# Compact capacitance diaphragm vacuum gauge

**Who and why**
Builders of vacuum furnaces, coaters and load locks need absolute pressure from rough vacuum to atmosphere, independent of the kind of gas. They want a small gauge that plugs into their existing cables and controllers.

**What it must do**
- Give 0 to 10 V for 0 to 1000 Torr (1333 mbar), the scaling of installed controllers
- Read down to 0.2 mbar after zeroing, in steady room conditions
- Survive purging at 3.5 bar absolute
- Provide two relay switch points, with running and relay status visible from the cable end
- Allow zeroing and setting with the cable plugged in, but not by accident

**What it must fit**
- DN 16 ISO-KF port to ISO 2861: 30 mm flange, 17.2 mm recess, 15° clamp taper
- Female 15-pin D-sub cable with 4-40 UNC screws 33.3 mm apart
- 24 V DC supply, at most 1.5 W

**Size and mass**
- Gauge and plug within a 65 mm circle
- At most 130 mm long, connector included
- No housing within 40 mm of the sealing plane, to leave room for the clamp
- At most 350 g

**Loads and environment**
- 120 N sideways anywhere on the housing
- 80 N sideways on the connector
- 10 to 45 °C in use; bakeout at 100 °C at the flange, unpowered
- IP30
- Dry, non-corrosive gas that can carry particles
- Helium-tight, with no organic material in the vacuum

**Service**
- Output electronics replaceable without disturbing the sensor

**Business**
- 4,000 a year
- Factory cost at most €180

---

**Thirty micrometres to work in**

The lowest reading, 0.2 mbar, is 1/6700 of full scale, so small movements inside the sensor matter more than strength. I look first at what sets the distance between diaphragm and fixed electrode.

A steel diaphragm in a steel body is the obvious choice, but the electrode still needs an insulating plate. If 5 mm of steel stands against 5 mm of alumina, their expansions differ by about 9 ppm/K, or 0.045 µm/K. With a full-scale travel of some 8 µm, that is half a per cent per kelvin. I make lower plate, diaphragm and upper plate all of alumina and join them with printed glass. That also keeps organics out of the vacuum.

The diaphragm is 0.76 mm thick and free over 30 mm. With a rigid rim it bows 3/16 × (1 − ν²) × p × a⁴ / (E × t³) = 7.4 µm at 1333 mbar, taking E as 370 GPa. The glass and rim yield a little, so I expect 8.5 µm. At 3.5 bar that becomes 22 µm, inside the 30 µm gap. A 0.5 mm diaphragm would bow 26 µm at full scale even with a rigid rim, and leave only 4 µm. At 1 mm the travel, and with it the signal, falls to less than half. The edge stress at 3.5 bar is 0.75 × 0.35 × (15/0.76)² = 102 MPa, about a third of what dense alumina bears in bending, 300 MPa or more.

A 7 mm centre electrode across 30 µm has 11 pF by its area, and gains about 4 pF at full scale. A ring 28 mm across lies where the diaphragm hardly moves. Measuring the difference between the two cancels much of what shifts the whole gap.

The lower seal starts at 33 mm diameter, the upper at 30 mm. Gas pressure therefore bends the diaphragm over the upper seal, which is pressed. The price is peel on the lower one.

The upper plate is 5 mm thick because room pressure bears on it. Bending goes with the cube of thickness, so 3 mm would bend 4.6 times as far. It also holds the getter in a pocket, under a lid fused shut in vacuum.

**No heater**

Holding the cell above the hottest room would steady the zero. The metal round it would warm as well: at 55 °C in a 10 °C room, a housing of this size, with 0.014 m² of surface, loses about 10 × 0.014 × 45 = 6 W. The limit is 1.5 W. I leave the heater out, glue a thermistor to the cell and correct for temperature. The converter sits on a small board soldered to the cell's four pins, inside an earthed aluminium can. The regulator and relays go on the main board above the can, where their heat does less harm.

**A cell on a stalk**

The cell must not feel someone leaning on the housing. It stands on a port of Fe-Ni-Co alloy, whose expansion is near alumina's; 316L expands more than twice as much and would strain the braze. The port is welded to the base only at the far end of its nipple, 4.5 mm below the base's top face. Another 5.5 mm of port separates that face from the ceramic.

Below the port, a 6 mm baffle covers its 4 mm bore. Gas passes round the edge, but no straight line leads from the flange to the port.

**Where the knocks go**

A side connector would be shorter, but its plug would leave the 65 mm circle. The connector therefore goes on the end, and everything stacks along one axis. The housing starts 44 mm above the sealing plane, which leaves the clamp its room. This makes a long lever: 120 N at the top, 113 mm up, puts 120 × 106.5 = 12.8 N m on the weld between flange and tube. A 10 × 1 mm tube would see 220 MPa, above the yield of annealed 316L. A tube of 12.7 mm with an 8.5 mm bore sees 80 MPa. The thinnest ring, at the bottom of the flange's pilot socket, sees 104 MPa.

I could let the cap hold the connector, but then each tug on the cable would work on plastic hooks. Instead the lock posts pass through connector and main board into steel standoffs. These screw into the can's 5 mm lid, and the can is screwed to the base. The red sleeve stands on the base's rim and is fixed to the can's thick foot by two screws. Apart from the main board, clamped between connector and standoffs, the path is metal down to the flange.

The sleeve holds about 17 cm³ of metal: 45 g in aluminium, 130 g in steel. Steel would take the gauge from 280 to about 365 g, over the limit.

**Four thousand a year**

The cost aim decides the housing. I assume a cap mould at €20,000; over five years that is €1 a cap, well below milling its slanted seam, connector window and hooks. So the cap is moulded in PC-ABS, with 1.5 mm walls and 1° of draft on skirt and rim. The sleeve is simpler: extruded tube, turned, with one slanted cut, so it needs no casting tool. Flange, tube, port, base and can are turned. The ceramic plates are pressed, fired and lapped; the diaphragm is cast as tape, fired and lapped. Connector, lock posts, standoffs, switches, thermistor, getter and screws are bought.

The cap's pinholes are 1.5 mm, under the 2.5 mm probe of IP30, and the buttons lie 4.4 mm below its top. Three light guides bring the lamps to the surface.

**Hot work first**

Furnace work comes first, in order of falling temperature:

1. Braze port to lower plate, and pins to upper plate, at 850 °C. Lap and gild the upper plate.
2. Fuse the cell at 630 °C. Load spring, getter and lid, pump, and fuse the lid at a lower heat.
3. Weld the port into the base and tack in the baffle. Weld tube and flange as a stem, test it, weld it on, and test the whole with helium.
4. Solder on the sensor board. Fit can, standoffs, lead and main board.
5. Snap the cap into the empty sleeve, then lower both over the gauge and fit two screws.

The cap goes on before the board is inside: the front barbs must bend in by 0.6 mm, and the main board's edge is less than 0.8 mm behind their arms, so a small misalignment would make them touch. For service, cap and sleeve come off together.

**Check against the brief**

- **Output, 0 to 10 V for 1000 Torr:** the travel leaves 21.5 µm of gap at full scale; linearity to be tested.
- **0.2 mbar after zeroing:** to be tested. I estimate a drift of 0.01 mbar/K, so 20 K of change equals the lowest reading. About 1% of a barometer change is also read as pressure. Users must zero again when the room changes.
- **3.5 bar absolute:** the diaphragm stays clear of the electrode. The lower glass seal is the weak spot, with an estimated 19 MPa of peel; to be tested.
- **Relays, lamps and protected buttons:** light guides and pinholes lie beside the connector; the relays, lamps and their circuit aren't in the model yet, and must be laid out and tested. Access past a bulky plug hood is to be tested.
- **Port and cable:** met in size, with a 30 mm flange, 17.2 mm recess and 15° taper, and 15 male pins between 4-40 UNC posts 33.3 mm apart. The pin assignment must still be matched to the installed controllers.
- **Supply:** meant for 14 to 30 V and 1 W; to be tested.
- **65 mm circle:** met, 55 mm, with the plug leaving along the axis. The connector's flange reaches 23 mm from the axis, so the corners of the plug's hood may reach 9 mm further out.
- **130 mm long:** met, 116.8 mm.
- **40 mm for the clamp:** met, 44 mm.
- **350 g:** met, 280 g.
- **120 N on the housing:** the stem holds, with 104 MPa at its worst section against a yield of at least 170 MPa; cap hooks and screws to be tested.
- **80 N on the connector:** to be tested, above all the standoffs' M3 studs. The force acts 39.8 mm above the can and puts 3.2 N m on their feet; the preload that keeps these seated must be worked out first.
- **10 to 45 °C:** to be tested, with the drift.
- **Bakeout:** the tube passes 0.032 W/K and the housing sheds about 0.14 W/K, so a 100 °C flange in a 45 °C room should leave the housing near 55 °C; to be tested.
- **IP30:** to be tested; the pinholes are 1.5 mm.
- **Particles:** met for straight paths; fine dust can still drift round the baffle.
- **Helium-tight, no organics:** the joints are welds, braze and glass; every gauge is leak-tested. The silver-copper braze limits it to the non-corrosive gases specified.
- **Service:** met for the main board, though the gauge must then be calibrated again. The sealed cell can't be repaired.
- **€180:** not costed; prices at 4,000 a year are needed before release, the ceramic cell's first. The unheated cell, moulded cap and sleeve from tube serve it.

design.py (build123d, millimetres) builds the pieces and their assembly, and ends with product, the parts list, where each made piece names the folder of its shop programs. Its other words: bodies: what moves as one, the first standing still; joins: how the copies of a body hold; joints: a tree, each at 0 in the pose drawn; after: joints that move first; order: each copy with the way it comes from, and how far; show: about six seconds of the product at work; stands: false if it is held, hung or bolted down; mounted: what a wall, door or bench holds; yearly: how many are made in a year; spec: the ratings, loads, sizes and flows of such a product; harnesses: wires and cables with their ends, holds and runs, cut to length; fills: oil, gas, sand, potting or vacuum in a vessel, not drawn.

FILE: design.py
"""Ceramic capacitance diaphragm vacuum gauge, 1000 Torr, DN 16 ISO-KF, 0 to 10 V."""
from math import cos, hypot, radians, tan

from build123d import *


UP = (Align.CENTER, Align.CENTER, Align.MIN)
DOWN = (Align.CENTER, Align.CENTER, Align.MAX)
EDGE = 0.3  # broken edges of turned pieces

# Flange: ISO 2861 DN 16 (KF16)
KF_D, KF_RIM, KF_TAPER = 30, 3, 15
KF_RECESS_D, KF_RECESS = 17.2, 2.5
FLANGE_H, FLANGE_FILLET = 6.5, 0.8

# Tube: 1/2 x 0.083 inch; 150 N against the top of the housing put 100 MPa on its wall and its butt weld
TUBE_D = 12.7
TUBE_BORE, TUBE_L = 8.5, 34.5
PILOT_D, PILOT_L, PILOT_SOCKET, PILOT_PLAY = 10, 0.5, 0.6, 0.05  # centres each end, and melts into its weld
BAFFLE_D, BAFFLE_SPAN, BAFFLE_TAB, BAFFLE_T = 6, 9.7, 1.2, 0.5

# Base: welded to the tube, it carries the cell and, round it, the housing
BASE_D, BASE_H, BOSS_D, BOSS_H = 52.6, 3, 39.9, 1  # the boss centres the can
STUB_L, STUB_FILLET, BASE_BORE = 3.5, 1.2, 6
BAFFLE_SEAT, CHAMBER = PILOT_SOCKET + BAFFLE_T, 3  # depths in the stub

# Cell port: welded only at the far end of its nipple, which keeps the base's stresses from the ceramic
PORT_NIPPLE, PORT_NECK, PORT_LAND, PORT_SPIGOT = STUB_L + BASE_H + BOSS_H - CHAMBER, 4.5, 1, 0.8  # heights
PORT_NIPPLE_D, PORT_NECK_D, PORT_LAND_D, PORT_SPIGOT_D, PORT_BORE = BASE_BORE - PILOT_PLAY, 7.5, 12, 5.6, 4
PORT_H = PORT_NIPPLE + PORT_NECK + PORT_LAND

# Cell: at 1000 Torr the diaphragm bows 8.5 um. Centre and ring electrode stand at 12.5 pF each and part by 4 pF; the converter reads their difference over 8 pF
CELL_D, FREE_D, CELL_FLAT = 38, 30, 0.5  # the flat lines up discs and masks in their fixtures
LOWER_T, LOWER_RECESS, LOWER_BORE = 3, 0.5, PORT_SPIGOT_D + 0.2
WETTED_D = 33  # the lower seal stands back, so that the diaphragm bends over the upper one: 22 MPa of peel at 4 bar, 4 at full scale
DIAPHRAGM_T = 0.76
SEAL_T, GAP = 0.1, 0.03  # sealing glass printed under and on the diaphragm; the upper sets the electrode gap
UPPER_T, UPPER_RELIEF, RELIEF_D, LAND_D, BRIDGE_W = 5, 0.3, 26, 9, 2
ELECTRODE_D, RING_D, RING_W, TRACK_W, GUARD_GAP, GUARD_D = 7, 28, 0.4, 0.2, 0.1, 32  # gold films
PIN_D, PIN_L, PIN_HOLE, PIN_CIRCLE, CONTACT_WINDOW = 0.8, 12, 0.9, 34, 1.6  # the pins stand on the rim, where they can't strain the gap
PIN_ANGLES = {"EXCITE": 45, "GND": 135, "SENSE": 225, "REFERENCE": 315}  # diaphragm, guard, centre, ring
PINS = {net: tuple(Vector(PIN_CIRCLE / 2, 0).rotate(Axis.Z, angle))[:2] for net, angle in PIN_ANGLES.items()}
GETTER_AT, GETTER_D, GETTER_T = (9, 0), 4, 1.5
POCKET_D, POCKET_DEPTH, POCKET_VENT = 4.5, 3.7, 1
LID_D, LID_T, LID_SEAL_T = 8, 1, 0.1  # sealing glass printed on the lid
SPRING_D, SPRING_WIRE, SPRING_FREE, SPRING_L = 3.8, 0.3, 3.2, POCKET_DEPTH + LID_SEAL_T - GETTER_T
BEAD_AT, BEAD, BEAD_PITCH, BEAD_LEAD = (0, 16), (3.8, 2.4, 3.5), 2.54, 0.4  # thermistor on the cell's rim

# Sleeve
BODY_D, BODY_Z, BODY_H, SLANT = 55, 44, 69, 55
SEAM = 0.6  # shadow gap between sleeve and cap
SLEEVE_BORE, SEAT_D, SEAT_H = 51, 51.4, 13.5
REBATE_D, REBATE_H = BASE_D + 0.4, 3.5  # stands on the base's rim
GROOVE_D, GROOVE_W = 52.4, 3  # for the cap's hooks
SLEEVE_SCREWS, SCREW_D, SCREW_CLEAR, SCREW_SINK = (135, 315), 2.5, 2.9, 5.6

# Cap
CAP_T, CAP_WALL, CAP_EDGE, DRAFT = 2, 1.5, 0.5, 1
SKIRT_R, SKIRT_CORNER, BACK_R, BACK_Y = 25.5, 1.5, 55, 18
LIP_R, LIP_T, LIP_H, LIP_STUB, STEP_R = SLEEVE_BORE / 2 - 0.2, 0.9, 3, 0.8, 26.3  # the step sits on the sleeve
CEILING = CAP_T - CAP_WALL  # room over the connector's flange; takes up the heights of can, standoffs and board
HOOK_ARC, HOOK_GAP, HOOK_T, HOOK_PLAY = 20, 28, 1.2, 0.1  # degrees of a hook and of its gap in the lip; thickness; play in height
BARB, BARB_LAND, BARB_H = 0.6, 0.5, 2  # 30 deg lead-in, 1% strain, about 22 N to snap the cap on
FRONT_HOOKS, FRONT_DROP, REAR_HOOK, REAR_DROP = (195, 270, 345), 11, 90, 46  # angles, and the barbs' depths under the rim
POST_HOLE, WINDOW_PLAY = 6.4, 0.4
PINHOLE_D, BUTTONS = 1.5, [(-8.3, -11.7), (-16.5, -4.8)]  # zero, switch points
LAMP_D, LAMPS = 3, [(8.3, -11.7), (16.5, -4.8), (0, -6)]  # run, relay 1, relay 2
GUIDE_D, GUIDE_COLLAR_D, GUIDE_COLLAR, GUIDE_DROP = LAMP_D - 0.2, 4.4, 1.2, 6

# Connector: IEC 60807-3 D-sub, shell A, 15 pins, male
DSUB_Y, DSUB_SPAN, DSUB_FLANGE = 6.3, 33.3, (39.2, 12.5, 0.8)
SHELL_L, SHELL_W, SHELL_R, SHELL_SIDE, SHELL_T, SHELL_H = 25.25, 8.36, 2.5, 10, 0.4, 5.8
DSUB_PITCH, DSUB_ROWS, DSUB_PIN_D, DIMPLE_PITCH = 2.77, 2.84, 1, 3.7
DSUB_RISE, DSUB_TAIL_D, TAIL_L = 7.4, 0.6, 3
DSUB_PINS = [((k - (n - 1) / 2) * DSUB_PITCH, side * DSUB_ROWS / 2) for n, side in ((8, 1), (7, -1)) for k in range(n)]
POSTS = [(side * DSUB_SPAN / 2, DSUB_Y) for side in (-1, 1)]
POST_AF, POST_H, POST_THREAD = 4.75, 5.8, 2.845  # 4-40 UNC
POST_DEPTH, POST_STUD = 4, 14

# Shield can: screens cell and converter, evens out their temperature, and carries main board and sleeve
CAN_D, CAN_BORE, CAN_LID, CAN_LEAD_HOLE = 44, BOSS_D + 0.1, 5, 14
FOOT_D, FOOT_H = SEAT_D - 0.1, 9
FOOT_CONE = (FOOT_D - CAN_D) / 2  # leads the sleeve on
CAN_SCREWS, CAN_SCREW_CIRCLE, CAN_TAP = (30, 150, 270), 45.5, 6.5

# Boards
BOARD_R, BOARD_BACK, BOARD_T, M3_CLEAR = 23.5, 15.8, 1.6, 3.2
STANDOFFS = [*POSTS, (0, -hypot(*POSTS[0]))]
STANDOFF_AF, STANDOFF_H, STUD_L = 5.5, 25, 6
SENSOR_GAP = 4.5  # the sensor board is soldered to the cell's pins over a gauge block of this height
LINK, LINK_AT = ("+3V3", "SDA", "GND", "SCL", "READY"), (9.4, -4.8)  # lead between the boards, and its socket on the main board
TAIL_HOLE, BEAD_HOLE = 1, 0.7
SWITCH_W, SWITCH_BODY, SWITCH_H, BUTTON_D, BUTTON_TRAVEL = 6, 3.5, 5, 3.5, 0.25

# Heights over the flange face
KF_ROOT = KF_RIM + (KF_D - TUBE_D) / 2 * tan(radians(KF_TAPER))
STUB_Z = FLANGE_H + TUBE_L
BASE_Z = STUB_Z + STUB_L
PORT_Z = STUB_Z + CHAMBER
LOWER_Z = PORT_Z + PORT_H
DIAPHRAGM_Z = LOWER_Z + LOWER_T + SEAL_T
UPPER_Z = DIAPHRAGM_Z + DIAPHRAGM_T + GAP
CELL_TOP = UPPER_Z + UPPER_T
SENSOR_Z = CELL_TOP + SENSOR_GAP
CAP_Z = BODY_Z + BODY_H - CAP_T
MAIN_TOP = CAP_Z - DSUB_RISE
MAIN_Z = MAIN_TOP - BOARD_T
CAN_Z, CAN_TOP = BASE_Z + BASE_H, MAIN_Z - STANDOFF_H
RIM_SCREW_Z = CAN_Z + FOOT_H / 2
CAN_H = CAN_TOP - CAN_Z
SLEEVE_H = CAP_Z - SEAM - BODY_Z
GROOVE_TOPS = [CAP_Z - drop + HOOK_PLAY - BODY_Z for drop in (FRONT_DROP, REAR_DROP)]  # over the sleeve's lower end


def radial(angles, d, z):
    """Places on a diameter, their z pointing outward."""
    return [Rot(0, 0, a) * Pos(d / 2, 0, z) * Rot(0, 90, 0) for a in angles]


def can_screws(z):
    """The places of the can's screws, their z pointing down."""
    return [Rot(0, 0, a) * Pos(CAN_SCREW_CIRCLE / 2, 0, z) * Rot(180, 0, 0) for a in CAN_SCREWS]


def make_flange():
    with BuildPart() as flange:
        with BuildSketch(Plane.XZ) as section:
            Polygon((KF_RECESS_D / 2, 0), (KF_D / 2, 0), (KF_D / 2, KF_RIM), (TUBE_D / 2, KF_ROOT), (TUBE_D / 2, FLANGE_H),
                    (TUBE_BORE / 2, FLANGE_H), (TUBE_BORE / 2, KF_RECESS), (KF_RECESS_D / 2, KF_RECESS), align=None)
            fillet(section.vertices().sort_by_distance((TUBE_D / 2, KF_ROOT))[0], FLANGE_FILLET)
            chamfer(section.vertices().group_by(Axis.Y)[0], EDGE)
        revolve()
        with Locations((0, 0, FLANGE_H)):
            Hole(PILOT_D / 2, PILOT_SOCKET)
    return flange.part


def make_tube():
    with BuildPart() as tube:
        Cylinder(TUBE_D / 2, TUBE_L, align=UP)
        with Locations((0, 0, TUBE_L / 2)):
            Cylinder((PILOT_D - PILOT_PLAY) / 2, TUBE_L + 2 * PILOT_L)
        Hole(TUBE_BORE / 2)
    return tube.part


def make_baffle():
    with BuildPart() as baffle:
        with BuildSketch():
            Circle(BAFFLE_D / 2)
            Rectangle(BAFFLE_SPAN, BAFFLE_TAB)
            Rectangle(BAFFLE_TAB, BAFFLE_SPAN)
            Circle(BAFFLE_SPAN / 2, mode=Mode.INTERSECT)
        extrude(amount=BAFFLE_T)
    return baffle.part


def make_cell_port():
    with BuildPart() as port:
        Cylinder(PORT_NIPPLE_D / 2, PORT_NIPPLE, align=UP)
        with Locations((0, 0, PORT_H)):
            Cylinder(PORT_NECK_D / 2, PORT_NECK + PORT_LAND, align=DOWN)
            Cylinder(PORT_LAND_D / 2, PORT_LAND, align=DOWN)
            Cylinder(PORT_SPIGOT_D / 2, PORT_SPIGOT, align=UP)
        Hole(PORT_BORE / 2)
    return port.part


def cell_outline():
    with BuildSketch() as outline:
        Circle(CELL_D / 2)
        with Locations((CELL_FLAT, 0)):
            Rectangle(CELL_D, 2 * CELL_D, mode=Mode.INTERSECT)
    return outline.sketch


def make_lower_plate():
    with BuildPart() as plate:
        extrude(cell_outline(), LOWER_T)
        chamfer(plate.edges().group_by(Axis.Z)[0], EDGE)
        with Locations((0, 0, LOWER_T)):
            CounterBoreHole(LOWER_BORE / 2, WETTED_D / 2, LOWER_RECESS)
    return plate.part


def make_diaphragm():
    """The gold film on its upper face is the moving electrode. Its rim carries the two glass seals."""
    with BuildPart() as diaphragm:
        extrude(cell_outline(), DIAPHRAGM_T)
    return diaphragm.part


def make_upper_plate():
    """Land, bridge and rim are lapped level. They carry the centre electrode, its track and the reference ring, set in a grounded guard film."""
    with BuildPart() as plate:
        extrude(cell_outline(), UPPER_T)
        chamfer(plate.edges().group_by(Axis.Z)[-1], EDGE)
        with BuildSketch():
            Circle(RELIEF_D / 2)
            Circle(LAND_D / 2, mode=Mode.SUBTRACT)
            Rectangle(RELIEF_D, BRIDGE_W, PIN_ANGLES["SENSE"], align=(Align.MIN, Align.CENTER), mode=Mode.SUBTRACT)
        extrude(amount=UPPER_RELIEF, taper=45, mode=Mode.SUBTRACT)  # reference vacuum; the guard film runs down its flanks
        with Locations(*PINS.values()):
            Hole(PIN_HOLE / 2)
        with Locations((*GETTER_AT, UPPER_T)):
            CounterBoreHole(POCKET_VENT / 2, POCKET_D / 2, POCKET_DEPTH)
    return plate.part


def make_feedthrough_pin():
    with BuildPart() as pin:
        Cylinder(PIN_D / 2, PIN_L, align=UP)
    return pin.part


def make_getter():
    with BuildPart() as getter:
        Cylinder(GETTER_D / 2, GETTER_T, align=UP)
    return getter.part


def make_getter_spring():
    with BuildPart() as spring:
        Cylinder(SPRING_D / 2, SPRING_L, align=UP)
        Hole(SPRING_D / 2 - SPRING_WIRE)
    return spring.part


def make_getter_lid():
    with BuildPart() as lid:
        Cylinder(LID_D / 2, LID_T, align=UP)
    return lid.part


def make_thermistor():
    with BuildPart() as thermistor:
        Box(*BEAD, align=UP)
        fillet(thermistor.edges(), 0.7)
        with Locations((0, 0, BEAD[2] / 2)), GridLocations(BEAD_PITCH, 0, 2, 1):
            Cylinder(BEAD_LEAD / 2, 5, align=UP)
    return thermistor.part


def make_base():
    with BuildPart() as base:
        Cylinder(BASE_D / 2, BASE_H, align=UP)
        Cylinder(BOSS_D / 2, BASE_H + BOSS_H, align=UP)
        chamfer(base.edges().group_by(Axis.Z)[0], EDGE)
        Cylinder(TUBE_D / 2, STUB_L, align=DOWN)
        fillet(base.edges(Select.LAST).filter_by(GeomType.CIRCLE).sort_by(Axis.Z)[-1], STUB_FILLET)
        with Locations(Location((0, 0, -STUB_L), (180, 0, 0))):
            CounterBoreHole(BASE_BORE / 2, TUBE_BORE / 2, CHAMBER)
            Hole(PILOT_D / 2, BAFFLE_SEAT)
        chamfer(base.edges().group_by(Axis.Z)[-1], EDGE)
        with Locations(*can_screws(0)):
            CounterSinkHole(SCREW_CLEAR / 2, SCREW_SINK / 2, counter_sink_angle=90)
    return base.part


def make_shield_can():
    with BuildPart() as can:
        Cylinder(CAN_D / 2, CAN_H, align=UP)
        Cylinder(FOOT_D / 2, FOOT_H, align=UP)
        with Locations((0, 0, FOOT_H)):
            Cone(FOOT_D / 2, CAN_D / 2, FOOT_CONE, align=UP)
        with Locations(Rot(180, 0, 0)):
            CounterBoreHole(CAN_LEAD_HOLE / 2, CAN_BORE / 2, CAN_H - CAN_LID)
        rims = can.edges().group_by(Axis.Z)
        chamfer(rims[-1] + rims[0].sort_by(SortBy.RADIUS)[:1], EDGE)
        with Locations(*STANDOFFS):
            Hole(3 / 2)
        with Locations(*can_screws(0), *radial(SLEEVE_SCREWS, FOOT_D, FOOT_H / 2)):
            Hole(SCREW_D / 2, CAN_TAP)
    return can.part


def under_seam():
    """All that lies under the seam of sleeve and cap: level in front of the axis, slanting down behind it."""
    with BuildPart() as below:
        with BuildSketch(Plane.YZ):
            drop = BODY_D * tan(radians(SLANT))
            Polygon((0, 0), (-BODY_D, 0), (-BODY_D, -drop), (BODY_D, -drop), align=None)
        extrude(amount=BODY_D, both=True)
    return below.part


def make_sleeve():
    with BuildPart() as sleeve:
        Cylinder(BODY_D / 2, SLEEVE_H, align=UP)
        chamfer(sleeve.edges().filter_by(GeomType.CIRCLE), EDGE)
        Hole(SLEEVE_BORE / 2)
        Cylinder(SEAT_D / 2, SEAT_H, align=UP, mode=Mode.SUBTRACT)
        Cylinder(REBATE_D / 2, REBATE_H, align=UP, mode=Mode.SUBTRACT)
        with Locations(*[(0, 0, top) for top in GROOVE_TOPS]):
            Cylinder(GROOVE_D / 2, GROOVE_W, align=DOWN, mode=Mode.SUBTRACT)
        with Locations((0, 0, SLEEVE_H)):
            add(under_seam(), mode=Mode.INTERSECT)
        with Locations(*radial(SLEEVE_SCREWS, BODY_D, RIM_SCREW_Z - BODY_Z)):
            CounterSinkHole(SCREW_CLEAR / 2, SCREW_SINK / 2, BODY_D - SLEEVE_BORE, 90)
    return sleeve.part


def skirt_form(inset, top):
    """The cap's upright rear body, round at the sides and shallow at the back, widening downward."""
    depth = BODY_D / 2 * tan(radians(SLANT))
    flare = depth * tan(radians(DRAFT))
    with BuildPart() as form:
        with Locations((0, 0, top)):
            Cone(SKIRT_R - inset + flare, SKIRT_R - inset, depth, align=DOWN, rotation=(0, 0, 90))
        with Locations((0, BACK_Y - BACK_R, top)):
            Cone(BACK_R - inset + flare, BACK_R - inset, depth, align=DOWN, mode=Mode.INTERSECT)
        fillet(form.edges().filter_by(GeomType.CIRCLE, reverse=True), SKIRT_CORNER)
    return form.part


def folded_rim():
    """The cap's plate with its step and lip: level in front, sheared down along the slant behind."""
    lean, inner = tan(radians(DRAFT)), LIP_R - LIP_T
    with BuildPart() as half:
        with BuildSketch(Plane.XZ) as section:
            Polygon((0, 0), (inner, 0), (inner + LIP_H * lean, -LIP_H), (LIP_R, -LIP_H), (LIP_R, -SEAM), (STEP_R, -SEAM),
                    (STEP_R + SEAM / 2, 0), (BODY_D / 2, 0), (BODY_D / 2 - CAP_T * lean, CAP_T), (0, CAP_T), align=None)
            fillet(section.vertices().sort_by_distance((BODY_D / 2, CAP_T))[0], CAP_EDGE)
        revolve(revolution_arc=180)
    shear = Matrix([[1, 0, 0, 0], [0, 1, 0, 0], [0, -tan(radians(SLANT)), 1, 0]])
    return half.part.rotate(Axis.Z, 180) + half.part.transform_geometry(shear)


def lip_gaps():
    """The room that frees the hooks from the lip."""
    with BuildPart() as gaps:
        with BuildSketch():
            for angle in (REAR_HOOK, *FRONT_HOOKS):
                Polygon((0, 0), *(Vector(BODY_D, 0).rotate(Axis.Z, angle + side * HOOK_GAP / 2) for side in (-1, 1)), align=None)
            Circle(BOARD_R, mode=Mode.SUBTRACT)
        extrude(amount=-BODY_H)
        with Locations((0, 0, -LIP_STUB)):
            add(under_seam(), mode=Mode.INTERSECT)
    return gaps.part


def hook(angle, drop):
    """A tapered arm under the cap, whose barb catches in a groove of the sleeve."""
    rise, tip = FRONT_DROP + CAP_T, SLEEVE_BORE / 2 + BARB
    with BuildPart() as arm:
        with BuildSketch(Plane.XZ.rotated((0, 0, angle - HOOK_ARC / 2))), Locations((0, -drop)):
            Polygon((LIP_R - HOOK_T, rise), (LIP_R - HOOK_T + rise * tan(radians(DRAFT)), -BARB_H), (LIP_R, -BARB_H),
                    (tip, -BARB_LAND), (tip, 0), (LIP_R, 0), (LIP_R, rise), align=None)
        revolve(revolution_arc=HOOK_ARC)
        with Locations((0, 0, CAP_T / 4)):
            add(under_seam(), mode=Mode.INTERSECT)
    return arm.part


def d_outline(grow):
    """The inside of the connector's shell, grown all round."""
    side = radians(SHELL_SIDE)
    long_side = SHELL_L + 2 * SHELL_R * (1 / cos(side) + tan(side) - 1)
    with BuildSketch() as outline:
        Trapezoid(long_side, SHELL_W, 90 - SHELL_SIDE, rotation=180)
        fillet(outline.vertices(), SHELL_R)
        if grow:
            offset(amount=grow)
    return outline.sketch


def make_cap():
    with BuildPart() as cap:
        add(skirt_form(0, CAP_T))
        fillet(cap.faces().sort_by(Axis.Z)[-1].edges(), CAP_EDGE)
        with Locations((0, 0, CAP_T / 2)):
            add(under_seam(), mode=Mode.SUBTRACT)
        split(bisect_by=Plane.XZ, keep=Keep.BOTTOM)
        add(folded_rim())
        add(lip_gaps(), mode=Mode.SUBTRACT)
        add(skirt_form(CAP_WALL, CEILING), mode=Mode.SUBTRACT)
        add([hook(REAR_HOOK, REAR_DROP), *(hook(angle, FRONT_DROP) for angle in FRONT_HOOKS)])
        with BuildSketch(), Locations((0, DSUB_Y)):
            add(d_outline(SHELL_T + WINDOW_PLAY))
            SlotCenterToCenter(DSUB_SPAN, POST_HOLE)
        extrude(amount=CAP_T, mode=Mode.SUBTRACT)
        with Locations(Plane.XY.offset(CAP_T)):
            with Locations(*LAMPS):
                Hole(LAMP_D / 2, CAP_T)
            with Locations(*BUTTONS):
                Hole(PINHOLE_D / 2, CAP_T)
    return cap.part


def make_light_guide():
    with BuildPart() as guide:
        Cylinder(GUIDE_D / 2, CAP_WALL, align=UP)
        chamfer(guide.edges().sort_by(Axis.Z)[-1], 0.15)
        Cylinder(GUIDE_COLLAR_D / 2, GUIDE_COLLAR, align=DOWN)
        Cone(GUIDE_D / 2 - GUIDE_DROP * tan(radians(DRAFT)), GUIDE_D / 2, GUIDE_DROP, align=DOWN)
    return guide.part


def make_sensor_board():
    with BuildPart() as board:
        Cylinder(CELL_D / 2, BOARD_T, align=UP)
        with Locations(*PINS.values()):
            Hole(TAIL_HOLE / 2)
        with Locations(BEAD_AT), GridLocations(BEAD_PITCH, 0, 2, 1):
            Hole(BEAD_HOLE / 2)
    return board.part


def make_main_board():
    with BuildPart() as board:
        with BuildSketch():
            Circle(BOARD_R)
            with Locations((0, BOARD_BACK - BACK_R)):
                Circle(BACK_R, mode=Mode.INTERSECT)
        extrude(amount=BOARD_T)
        with Locations(*STANDOFFS):
            Hole(M3_CLEAR / 2)
        with Locations((0, DSUB_Y)), Locations(*DSUB_PINS):
            Hole(TAIL_HOLE / 2)
    return board.part


def make_connector_shell():
    length, width, thick = DSUB_FLANGE
    with BuildPart() as shell:
        with BuildSketch():
            RectangleRounded(length, width, 1)
        extrude(amount=-thick)
        extrude(d_outline(SHELL_T), SHELL_H)
        extrude(d_outline(0), SHELL_H, both=True, mode=Mode.SUBTRACT)
        with GridLocations(DSUB_SPAN, 0, 2, 1):
            Cylinder(STANDOFF_AF / 2, DSUB_RISE, align=DOWN)  # riveted spacers
            Hole(M3_CLEAR / 2)
        with Locations((0, 0, SHELL_H - 2)), GridLocations(DIMPLE_PITCH, SHELL_W + 4.3, 5, 2):
            Sphere(2, mode=Mode.SUBTRACT)  # earthing dimples, their outer dents only
    return shell.part


def make_connector_pins():
    with BuildPart() as pins:
        with Locations(*DSUB_PINS):
            Cylinder(DSUB_PIN_D / 2, SHELL_H - 0.5, align=UP)
        fillet(pins.edges().group_by(Axis.Z)[-1], 0.4)
        with Locations(*DSUB_PINS):
            Cylinder(DSUB_TAIL_D / 2, DSUB_RISE + TAIL_L, align=DOWN)
    return pins.part


def make_connector_insulator():
    with BuildPart() as insulator:
        extrude(d_outline(0), -DSUB_RISE)
        with Locations(*DSUB_PINS):
            Hole(DSUB_TAIL_D / 2)
    return insulator.part


def hexagon(across_flats, height):
    with BuildPart() as bar:
        Cylinder(0.59 * across_flats, height, align=UP)
        chamfer(bar.edges().filter_by(GeomType.CIRCLE), 0.08 * across_flats)
        with BuildSketch():
            RegularPolygon(across_flats / 2, 6, major_radius=False, rotation=30)
        extrude(amount=height, mode=Mode.INTERSECT)
    return bar.part


def make_post(across_flats, height, thread, depth, stud):
    """A tapped hexagon standoff or lock post with an M3 stud."""
    with BuildPart() as post:
        add(hexagon(across_flats, height))
        with Locations((0, 0, height)):
            Hole(thread / 2, depth)
        Cylinder(3 / 2, stud, align=DOWN)
    return post.part


def make_switch_body():
    with BuildPart() as body:
        Box(SWITCH_W, SWITCH_W, SWITCH_BODY, align=UP)
        with GridLocations(0, 4.5, 1, 2):
            Box(9, 0.7, 0.3, align=UP)  # terminals
        with Locations((0, 0, SWITCH_BODY)):
            Hole(BUTTON_D / 2 + 0.1, 1 + BUTTON_TRAVEL)
    return body.part


def make_switch_button():
    with BuildPart() as button:
        with Locations((0, 0, SWITCH_H)):
            Cylinder(BUTTON_D / 2, SWITCH_H - SWITCH_BODY + 1, align=DOWN)
    return button.part


def key_socket(across_flats, top, depth):
    with BuildPart() as socket:
        with BuildSketch(Plane.XY.offset(top)):
            RegularPolygon(across_flats / 2, 6, major_radius=False)
        extrude(amount=-depth)
    return socket.part


def make_standoff_screw(d=3, length=6, head_d=5.7, head_h=1.65, key=2):  # ISO 7380
    with BuildPart() as screw:
        Cylinder(head_d / 2, head_h, align=UP)
        fillet(screw.edges().sort_by(Axis.Z)[-1], head_h - 0.1)
        Cylinder(d / 2, length, align=DOWN)
        add(key_socket(key, head_h, 1), mode=Mode.SUBTRACT)
    return screw.part


def make_countersunk_screw(length, d=SCREW_D):  # ISO 10642
    with BuildPart() as screw:
        Cone(d / 2, SCREW_SINK / 2, (SCREW_SINK - d) / 2, align=DOWN)
        Cylinder(d / 2, length, align=DOWN)
        add(key_socket(1.5, 0, 1), mode=Mode.SUBTRACT)
    return screw.part


if __name__ == "__main__":
    pin, light_guide = make_feedthrough_pin(), make_light_guide()
    can_screw, sleeve_screw = make_countersunk_screw(8), make_countersunk_screw(6)
    standoff = make_post(STANDOFF_AF, STANDOFF_H, 3, STUD_L, STUD_L)
    lock_post = make_post(POST_AF, POST_H, POST_THREAD, POST_DEPTH, POST_STUD)
    switch_body, switch_button = make_switch_body(), make_switch_button()
    assembly = Compound(children=[
        Location((0, 0, 0)) * make_flange(),  # Flange-1
        Location((0, 0, FLANGE_H)) * make_tube(),  # Tube-1
        Location((0, 0, STUB_Z + PILOT_SOCKET)) * make_baffle(),  # Baffle-1
        Location((0, 0, BASE_Z)) * make_base(),  # Base-1
        Location((0, 0, PORT_Z)) * make_cell_port(),  # Cell port-1
        Location((0, 0, LOWER_Z)) * make_lower_plate(),  # Lower plate-1
        Location((0, 0, DIAPHRAGM_Z)) * make_diaphragm(),  # Diaphragm-1
        Location((0, 0, UPPER_Z)) * make_upper_plate(),  # Upper plate-1
        *[Location((x, y, UPPER_Z)) * pin for x, y in PINS.values()],  # Feedthrough pin
        Location((*GETTER_AT, CELL_TOP - POCKET_DEPTH)) * make_getter_spring(),  # Getter spring-1
        Location((*GETTER_AT, CELL_TOP + LID_SEAL_T - GETTER_T)) * make_getter(),  # Getter-1
        Location((*GETTER_AT, CELL_TOP + LID_SEAL_T)) * make_getter_lid(),  # Getter lid-1
        Location((*BEAD_AT, CELL_TOP)) * make_thermistor(),  # Thermistor-1
        Location((0, 0, SENSOR_Z)) * make_sensor_board(),  # Sensor board-1
        Location((0, 0, CAN_Z)) * make_shield_can(),  # Shield can-1
        *[place * can_screw for place in can_screws(BASE_Z)],  # Can screw
        *[Location((x, y, CAN_TOP)) * standoff for x, y in STANDOFFS],  # Standoff
        Location((0, 0, MAIN_Z)) * make_main_board(),  # Main board-1
        Location((*STANDOFFS[-1], MAIN_TOP)) * make_standoff_screw(),  # Standoff screw-1
        *[Location((x, y, MAIN_TOP)) * switch_body for x, y in BUTTONS],  # Switch body
        *[Location((x, y, MAIN_TOP)) * switch_button for x, y in BUTTONS],  # Switch button
        Location((0, DSUB_Y, CAP_Z)) * make_connector_shell(),  # Connector shell-1
        Location((0, DSUB_Y, CAP_Z)) * make_connector_insulator(),  # Connector insulator-1
        Location((0, DSUB_Y, CAP_Z)) * make_connector_pins(),  # Connector pins-1
        *[Location((x, y, CAP_Z)) * lock_post for x, y in POSTS],  # Lock post
        Location((0, 0, BODY_Z)) * make_sleeve(),  # Sleeve-1
        *[place * sleeve_screw for place in radial(SLEEVE_SCREWS, BODY_D, RIM_SCREW_Z)],  # Sleeve screw
        Location((0, 0, CAP_Z)) * make_cap(),  # Cap-1
        *[Location((x, y, CAP_Z + CEILING)) * light_guide for x, y in LAMPS],  # Light guide
    ])


def made(folder, material, finish):
    return {"folder": folder, "material": material, "finish": finish}


def bought(name, material, finish, grams, *threads):
    return {"bought": name, "material": material, "finish": finish, "grams": grams, "threads": list(threads)}


def thread(male, start, end, d=3, pitch=0.5):
    return {"male": male, "d": d, "pitch": pitch, "from": [0, 0, start], "to": [0, 0, end]}


def copies(name, count):
    return [f"{name}-{k + 1}" for k in range(count)]


def put(travel, *names):
    """From above, or from below if the travel is negative."""
    return {"put": list(names), "from": [0, 0, 1 if travel > 0 else -1], "travel": abs(travel)}


def put_radially(name, angles):
    return [{"put": [f"{name}-{k + 1}"], "from": list(Vector(1, 0, 0).rotate(Axis.Z, a)), "travel": 25} for k, a in enumerate(angles)]


DSUB = "D-sub connector, 15 pins, male, straight solder pins, 7.4 spacers"
SWITCH = "tactile switch 6 x 6 x 5, surface mount, 1.6 N"

product = {
    "name": "Capacitance diaphragm vacuum gauge",
    "yearly": 4000,
    "pieces": {
        "Flange": made("flange", "stainless steel 316L", "stainless steel"),
        "Tube": made("tube", "stainless steel 316L", "stainless steel"),
        "Baffle": made("baffle", "stainless steel 316L", "stainless steel"),
        "Cell port": made("cell_port", "nickel alloy Kovar", "nickel"),
        "Lower plate": made("lower_plate", "ceramic Al2O3", "white ceramic"),
        "Diaphragm": made("diaphragm", "ceramic Al2O3", "gold"),  # gold on the upper face only
        "Upper plate": made("upper_plate", "ceramic Al2O3", "white ceramic"),
        "Feedthrough pin": made("feedthrough_pin", "nickel alloy Kovar", "nickel"),
        "Getter spring": made("getter_spring", "stainless steel 304", "stainless steel"),  # relaxes when the lid is fused; a tenth of its 0.6 N holds 50 times the getter's weight
        "Getter lid": made("getter_lid", "ceramic Al2O3", "white ceramic"),
        "Base": made("base", "stainless steel 316L", "stainless steel"),
        "Shield can": made("shield_can", "aluminium 6061-T6", "aluminium"),
        "Sensor board": made("sensor_board", "FR4", "green plastic"),
        "Main board": made("main_board", "FR4", "green plastic"),
        "Sleeve": made("sleeve", "aluminium 6063-T6", "#c8283a anodised aluminium"),
        "Cap": made("cap", "PC-ABS", "#5a6e76 plastic"),
        "Light guide": made("light_guide", "PC", "clear"),
        "Getter": bought("non-evaporable getter pill 4 x 1.5", "sintered zirconium alloy", "blackened steel", 0.1),
        "Thermistor": bought("NTC thermistor 10k 1%, epoxy bead, radial leads at 2.54", "epoxy", "#2a4fa0 plastic", 0.1),
        "Connector shell": bought(DSUB, "steel", "nickel", 5),
        "Connector insulator": bought(DSUB, "PBT-GF30", "#8c8878 plastic", 2),
        "Connector pins": bought(DSUB, "brass", "gold", 1),
        "Lock post": bought("D-sub screw lock, 4-40 UNC female, M3 x 14 stud", "brass", "nickel", 1.4,
                            thread(True, 0, -POST_STUD), thread(False, POST_H, POST_H - POST_DEPTH, POST_THREAD, 0.635)),
        "Standoff": bought("male-female hexagon standoff M3 x 25 + 6, 5.5 across flats, steel", "steel", "nickel", 5,
                           thread(True, 0, -STUD_L), thread(False, STANDOFF_H, STANDOFF_H - STUD_L)),
        "Switch body": bought(SWITCH, "PA6", "black plastic", 0.25),
        "Switch button": bought(SWITCH, "acetal (POM)", "black plastic", 0.06),
        # Screws, studs and posts bear on metal, and go in with medium thread locker; those under the cap before it is fitted
        "Can screw": {"bought": "ISO10642 M2.5x8", "finish": "stainless steel"},
        "Standoff screw": {"bought": "ISO7380 M3x6"},
        "Sleeve screw": {"bought": "ISO10642 M2.5x6", "finish": "stainless steel"},
    },
    "bodies": {"gauge": ["Flange-1"], "zero button": ["Switch button-1"], "setpoint button": ["Switch button-2"]},
    "joins": [
        ["Cell port-1", "Lower plate-1", "braze"],  # active Ag-Cu-Ti filler on bare ceramic, in vacuum; the pins likewise
        *[[name, "Upper plate-1", "braze"] for name in copies("Feedthrough pin", 4)],
        ["Diaphragm-1", "Lower plate-1", "glue"], ["Diaphragm-1", "Upper plate-1", "glue"],  # glaze joints: the printed sealing glass
        ["Feedthrough pin-1", "Diaphragm-1", "glue"],  # fired silver paste bridges the glass's window to the gold film
        ["Getter lid-1", "Upper plate-1", "glue"],  # glaze joint
        ["Cell port-1", "Base-1", "weld"],  # laser, round the nipple's end on the vacuum side
        ["Baffle-1", "Base-1", "weld"],  # laser tacks on the tabs
        ["Tube-1", "Base-1", "weld"], ["Flange-1", "Tube-1", "weld"],  # laser butt welds under argon, right through wall and pilot
        ["Thermistor-1", "Upper plate-1", "glue"],  # heat-conducting silicone
        *[[part, "Sensor board-1", "solder"] for part in ("Thermistor-1", *copies("Feedthrough pin", 4))],
        *[[part, "Main board-1", "solder"] for part in ("Connector pins-1", *copies("Switch body", 2))],
        ["Cap-1", "Sleeve-1", "snap"],  # for service the two come off as one
        *[[guide, "Cap-1", "glue"] for guide in copies("Light guide", 3)],  # UV-curing, on shank and collar
    ],
    "joints": [{"name": name, "type": "slide", "on": "gauge", "moves": f"{name} button", "at": [x, y, MAIN_TOP + SWITCH_H],
                "axis": [0, 0, -1], "range": [0, BUTTON_TRAVEL]} for name, (x, y) in zip(("zero", "setpoint"), BUTTONS)],
    "harnesses": [{"name": "Sensor lead", "after": "Shield can-1",  # its loop lets the main board be plugged, or lifted, well clear of the standoffs
                   "ends": {"sensor": {"board": "Sensor board-1", "ref": "J1"}, "main": {"board": "Main board-1", "ref": "J2"}},
                   "runs": [["sensor", 70, [-9, 3, CAN_TOP + 9], [-11, -8, CAN_TOP + 6], [3, -10, CAN_TOP + 5], "main"]],
                   "wires": [[net, f"sensor.{k + 1}", f"main.{k + 1}", f"AWG30 {colour} PTFE", 0.002]
                             for k, (net, colour) in enumerate(zip(LINK, ("red", "blue", "black", "yellow", "white")))]}],
    "order": [
        {"group": "inlet", "steps": [{"put": ["Cell port-1"]}, put(5, "Lower plate-1")]},  # brazed at 850 C
        {"group": "electrode", "steps": [{"put": ["Upper plate-1"]}, put(10, *copies("Feedthrough pin", 4))]},  # brazed, then lapped and gilded
        {"put": ["@inlet"]}, put(20, "Diaphragm-1"), put(35, "@electrode"),  # fused at 630 C under 200 g, flats against the fixture
        put(50, "Getter spring-1"), put(55, "Getter-1"), put(60, "Getter lid-1"),  # pumped, then fused shut by the furnace's guided ram
        put(-15, "Base-1"), put(-25, "Baffle-1"),
        {"group": "stem", "steps": [{"put": ["Tube-1"]}, put(-10, "Flange-1")]},  # welded, passivated and leak-tested on its own
        put(-35, "@stem"),
        {"group": "sensor board", "steps": [{"put": ["Sensor board-1"]}, put(-8, "Thermistor-1")]},
        put(75, "@sensor board"), put(110, "Shield can-1"), put(-30, *copies("Can screw", 3)), put(125, *copies("Standoff", 3)),
        {"group": "main board", "steps": [
            {"put": ["Main board-1"]}, put(5, "Switch body-1", "Switch button-1"), put(5, "Switch body-2", "Switch button-2"),
            put(10, "Connector shell-1", "Connector insulator-1", "Connector pins-1")]},
        put(140, "@main board"), put(170, "Standoff screw-1", *copies("Lock post", 2)),
        # The cap snaps into the empty sleeve: beside the main board its hooks have no room to bend
        {"group": "housing", "steps": [{"put": ["Cap-1"]}, put(-15, *copies("Light guide", 3)), put(-60, "Sleeve-1")]},
        put(250, "@housing"), *put_radially("Sleeve screw", SLEEVE_SCREWS),
    ],
    "show": [{"light": True, "seconds": 1.5}, {"move": {"zero": BUTTON_TRAVEL}, "seconds": 0.5}, {"move": {"zero": 0}, "seconds": 0.5},
             {"light": False, "seconds": 0.5}, {"light": True, "seconds": 1},
             {"move": {"setpoint": BUTTON_TRAVEL}, "seconds": 1}, {"move": {"setpoint": 0}, "seconds": 1}],
    "fills": [{"in": "Upper plate-1", "of": "vacuum", "litres": 0.00019}],  # the sealed reference
    "stands": False,
    "mounted": ["Flange-1"],
    "spec": {
        "size": [BODY_D, BODY_D, 116.8], "grams": 280, "volts": 24, "watts": 1, "ip": 30,  # runs on 14 to 30 V
        "mates": [["Flange-1", "KF16 flange", [0, 0, 0], [0, 0, -1]], ["Connector shell-1", "D-sub 15 male", [0, DSUB_Y, CAP_Z + SHELL_H], [0, 0, 1]]],
        "vacuum": ["Flange-1", "Tube-1", "Base-1", "Cell port-1", "Lower plate-1", "Diaphragm-1", "Upper plate-1",
                   *copies("Feedthrough pin", 4), "Getter lid-1"],
        "wetted": ["Flange-1", "Tube-1", "Baffle-1", "Base-1", "Cell port-1", "Lower plate-1", "Diaphragm-1"],
        "mbar": 1e-6, "bar": 4, "bake_c": 110, "range_c": [5, 50],  # reads 0.133 to 1333 mbar; bar absolute; baked at the flange only
        "flows": [{"of": "gas", "bar": 4, "in": [0, 0, KF_RECESS + 1], "out": [0, 0, LOWER_Z + LOWER_T / 2], "bore": 1.5}],  # a dead end
        "loads": [{"in": "Tube-1", "bar": 4}, {"in": "Lower plate-1", "bar": 4},
                  {"on": "Connector shell-1", "newtons": 150, "way": [0, 0, -1]}, {"on": "Connector shell-1", "newtons": 100, "way": [0, -1, 0]},
                  {"on": "Sleeve-1", "newtons": 150, "way": [0, 1, 0], "at": [0, -BODY_D / 2, CAP_Z - 2]}],
    },
}
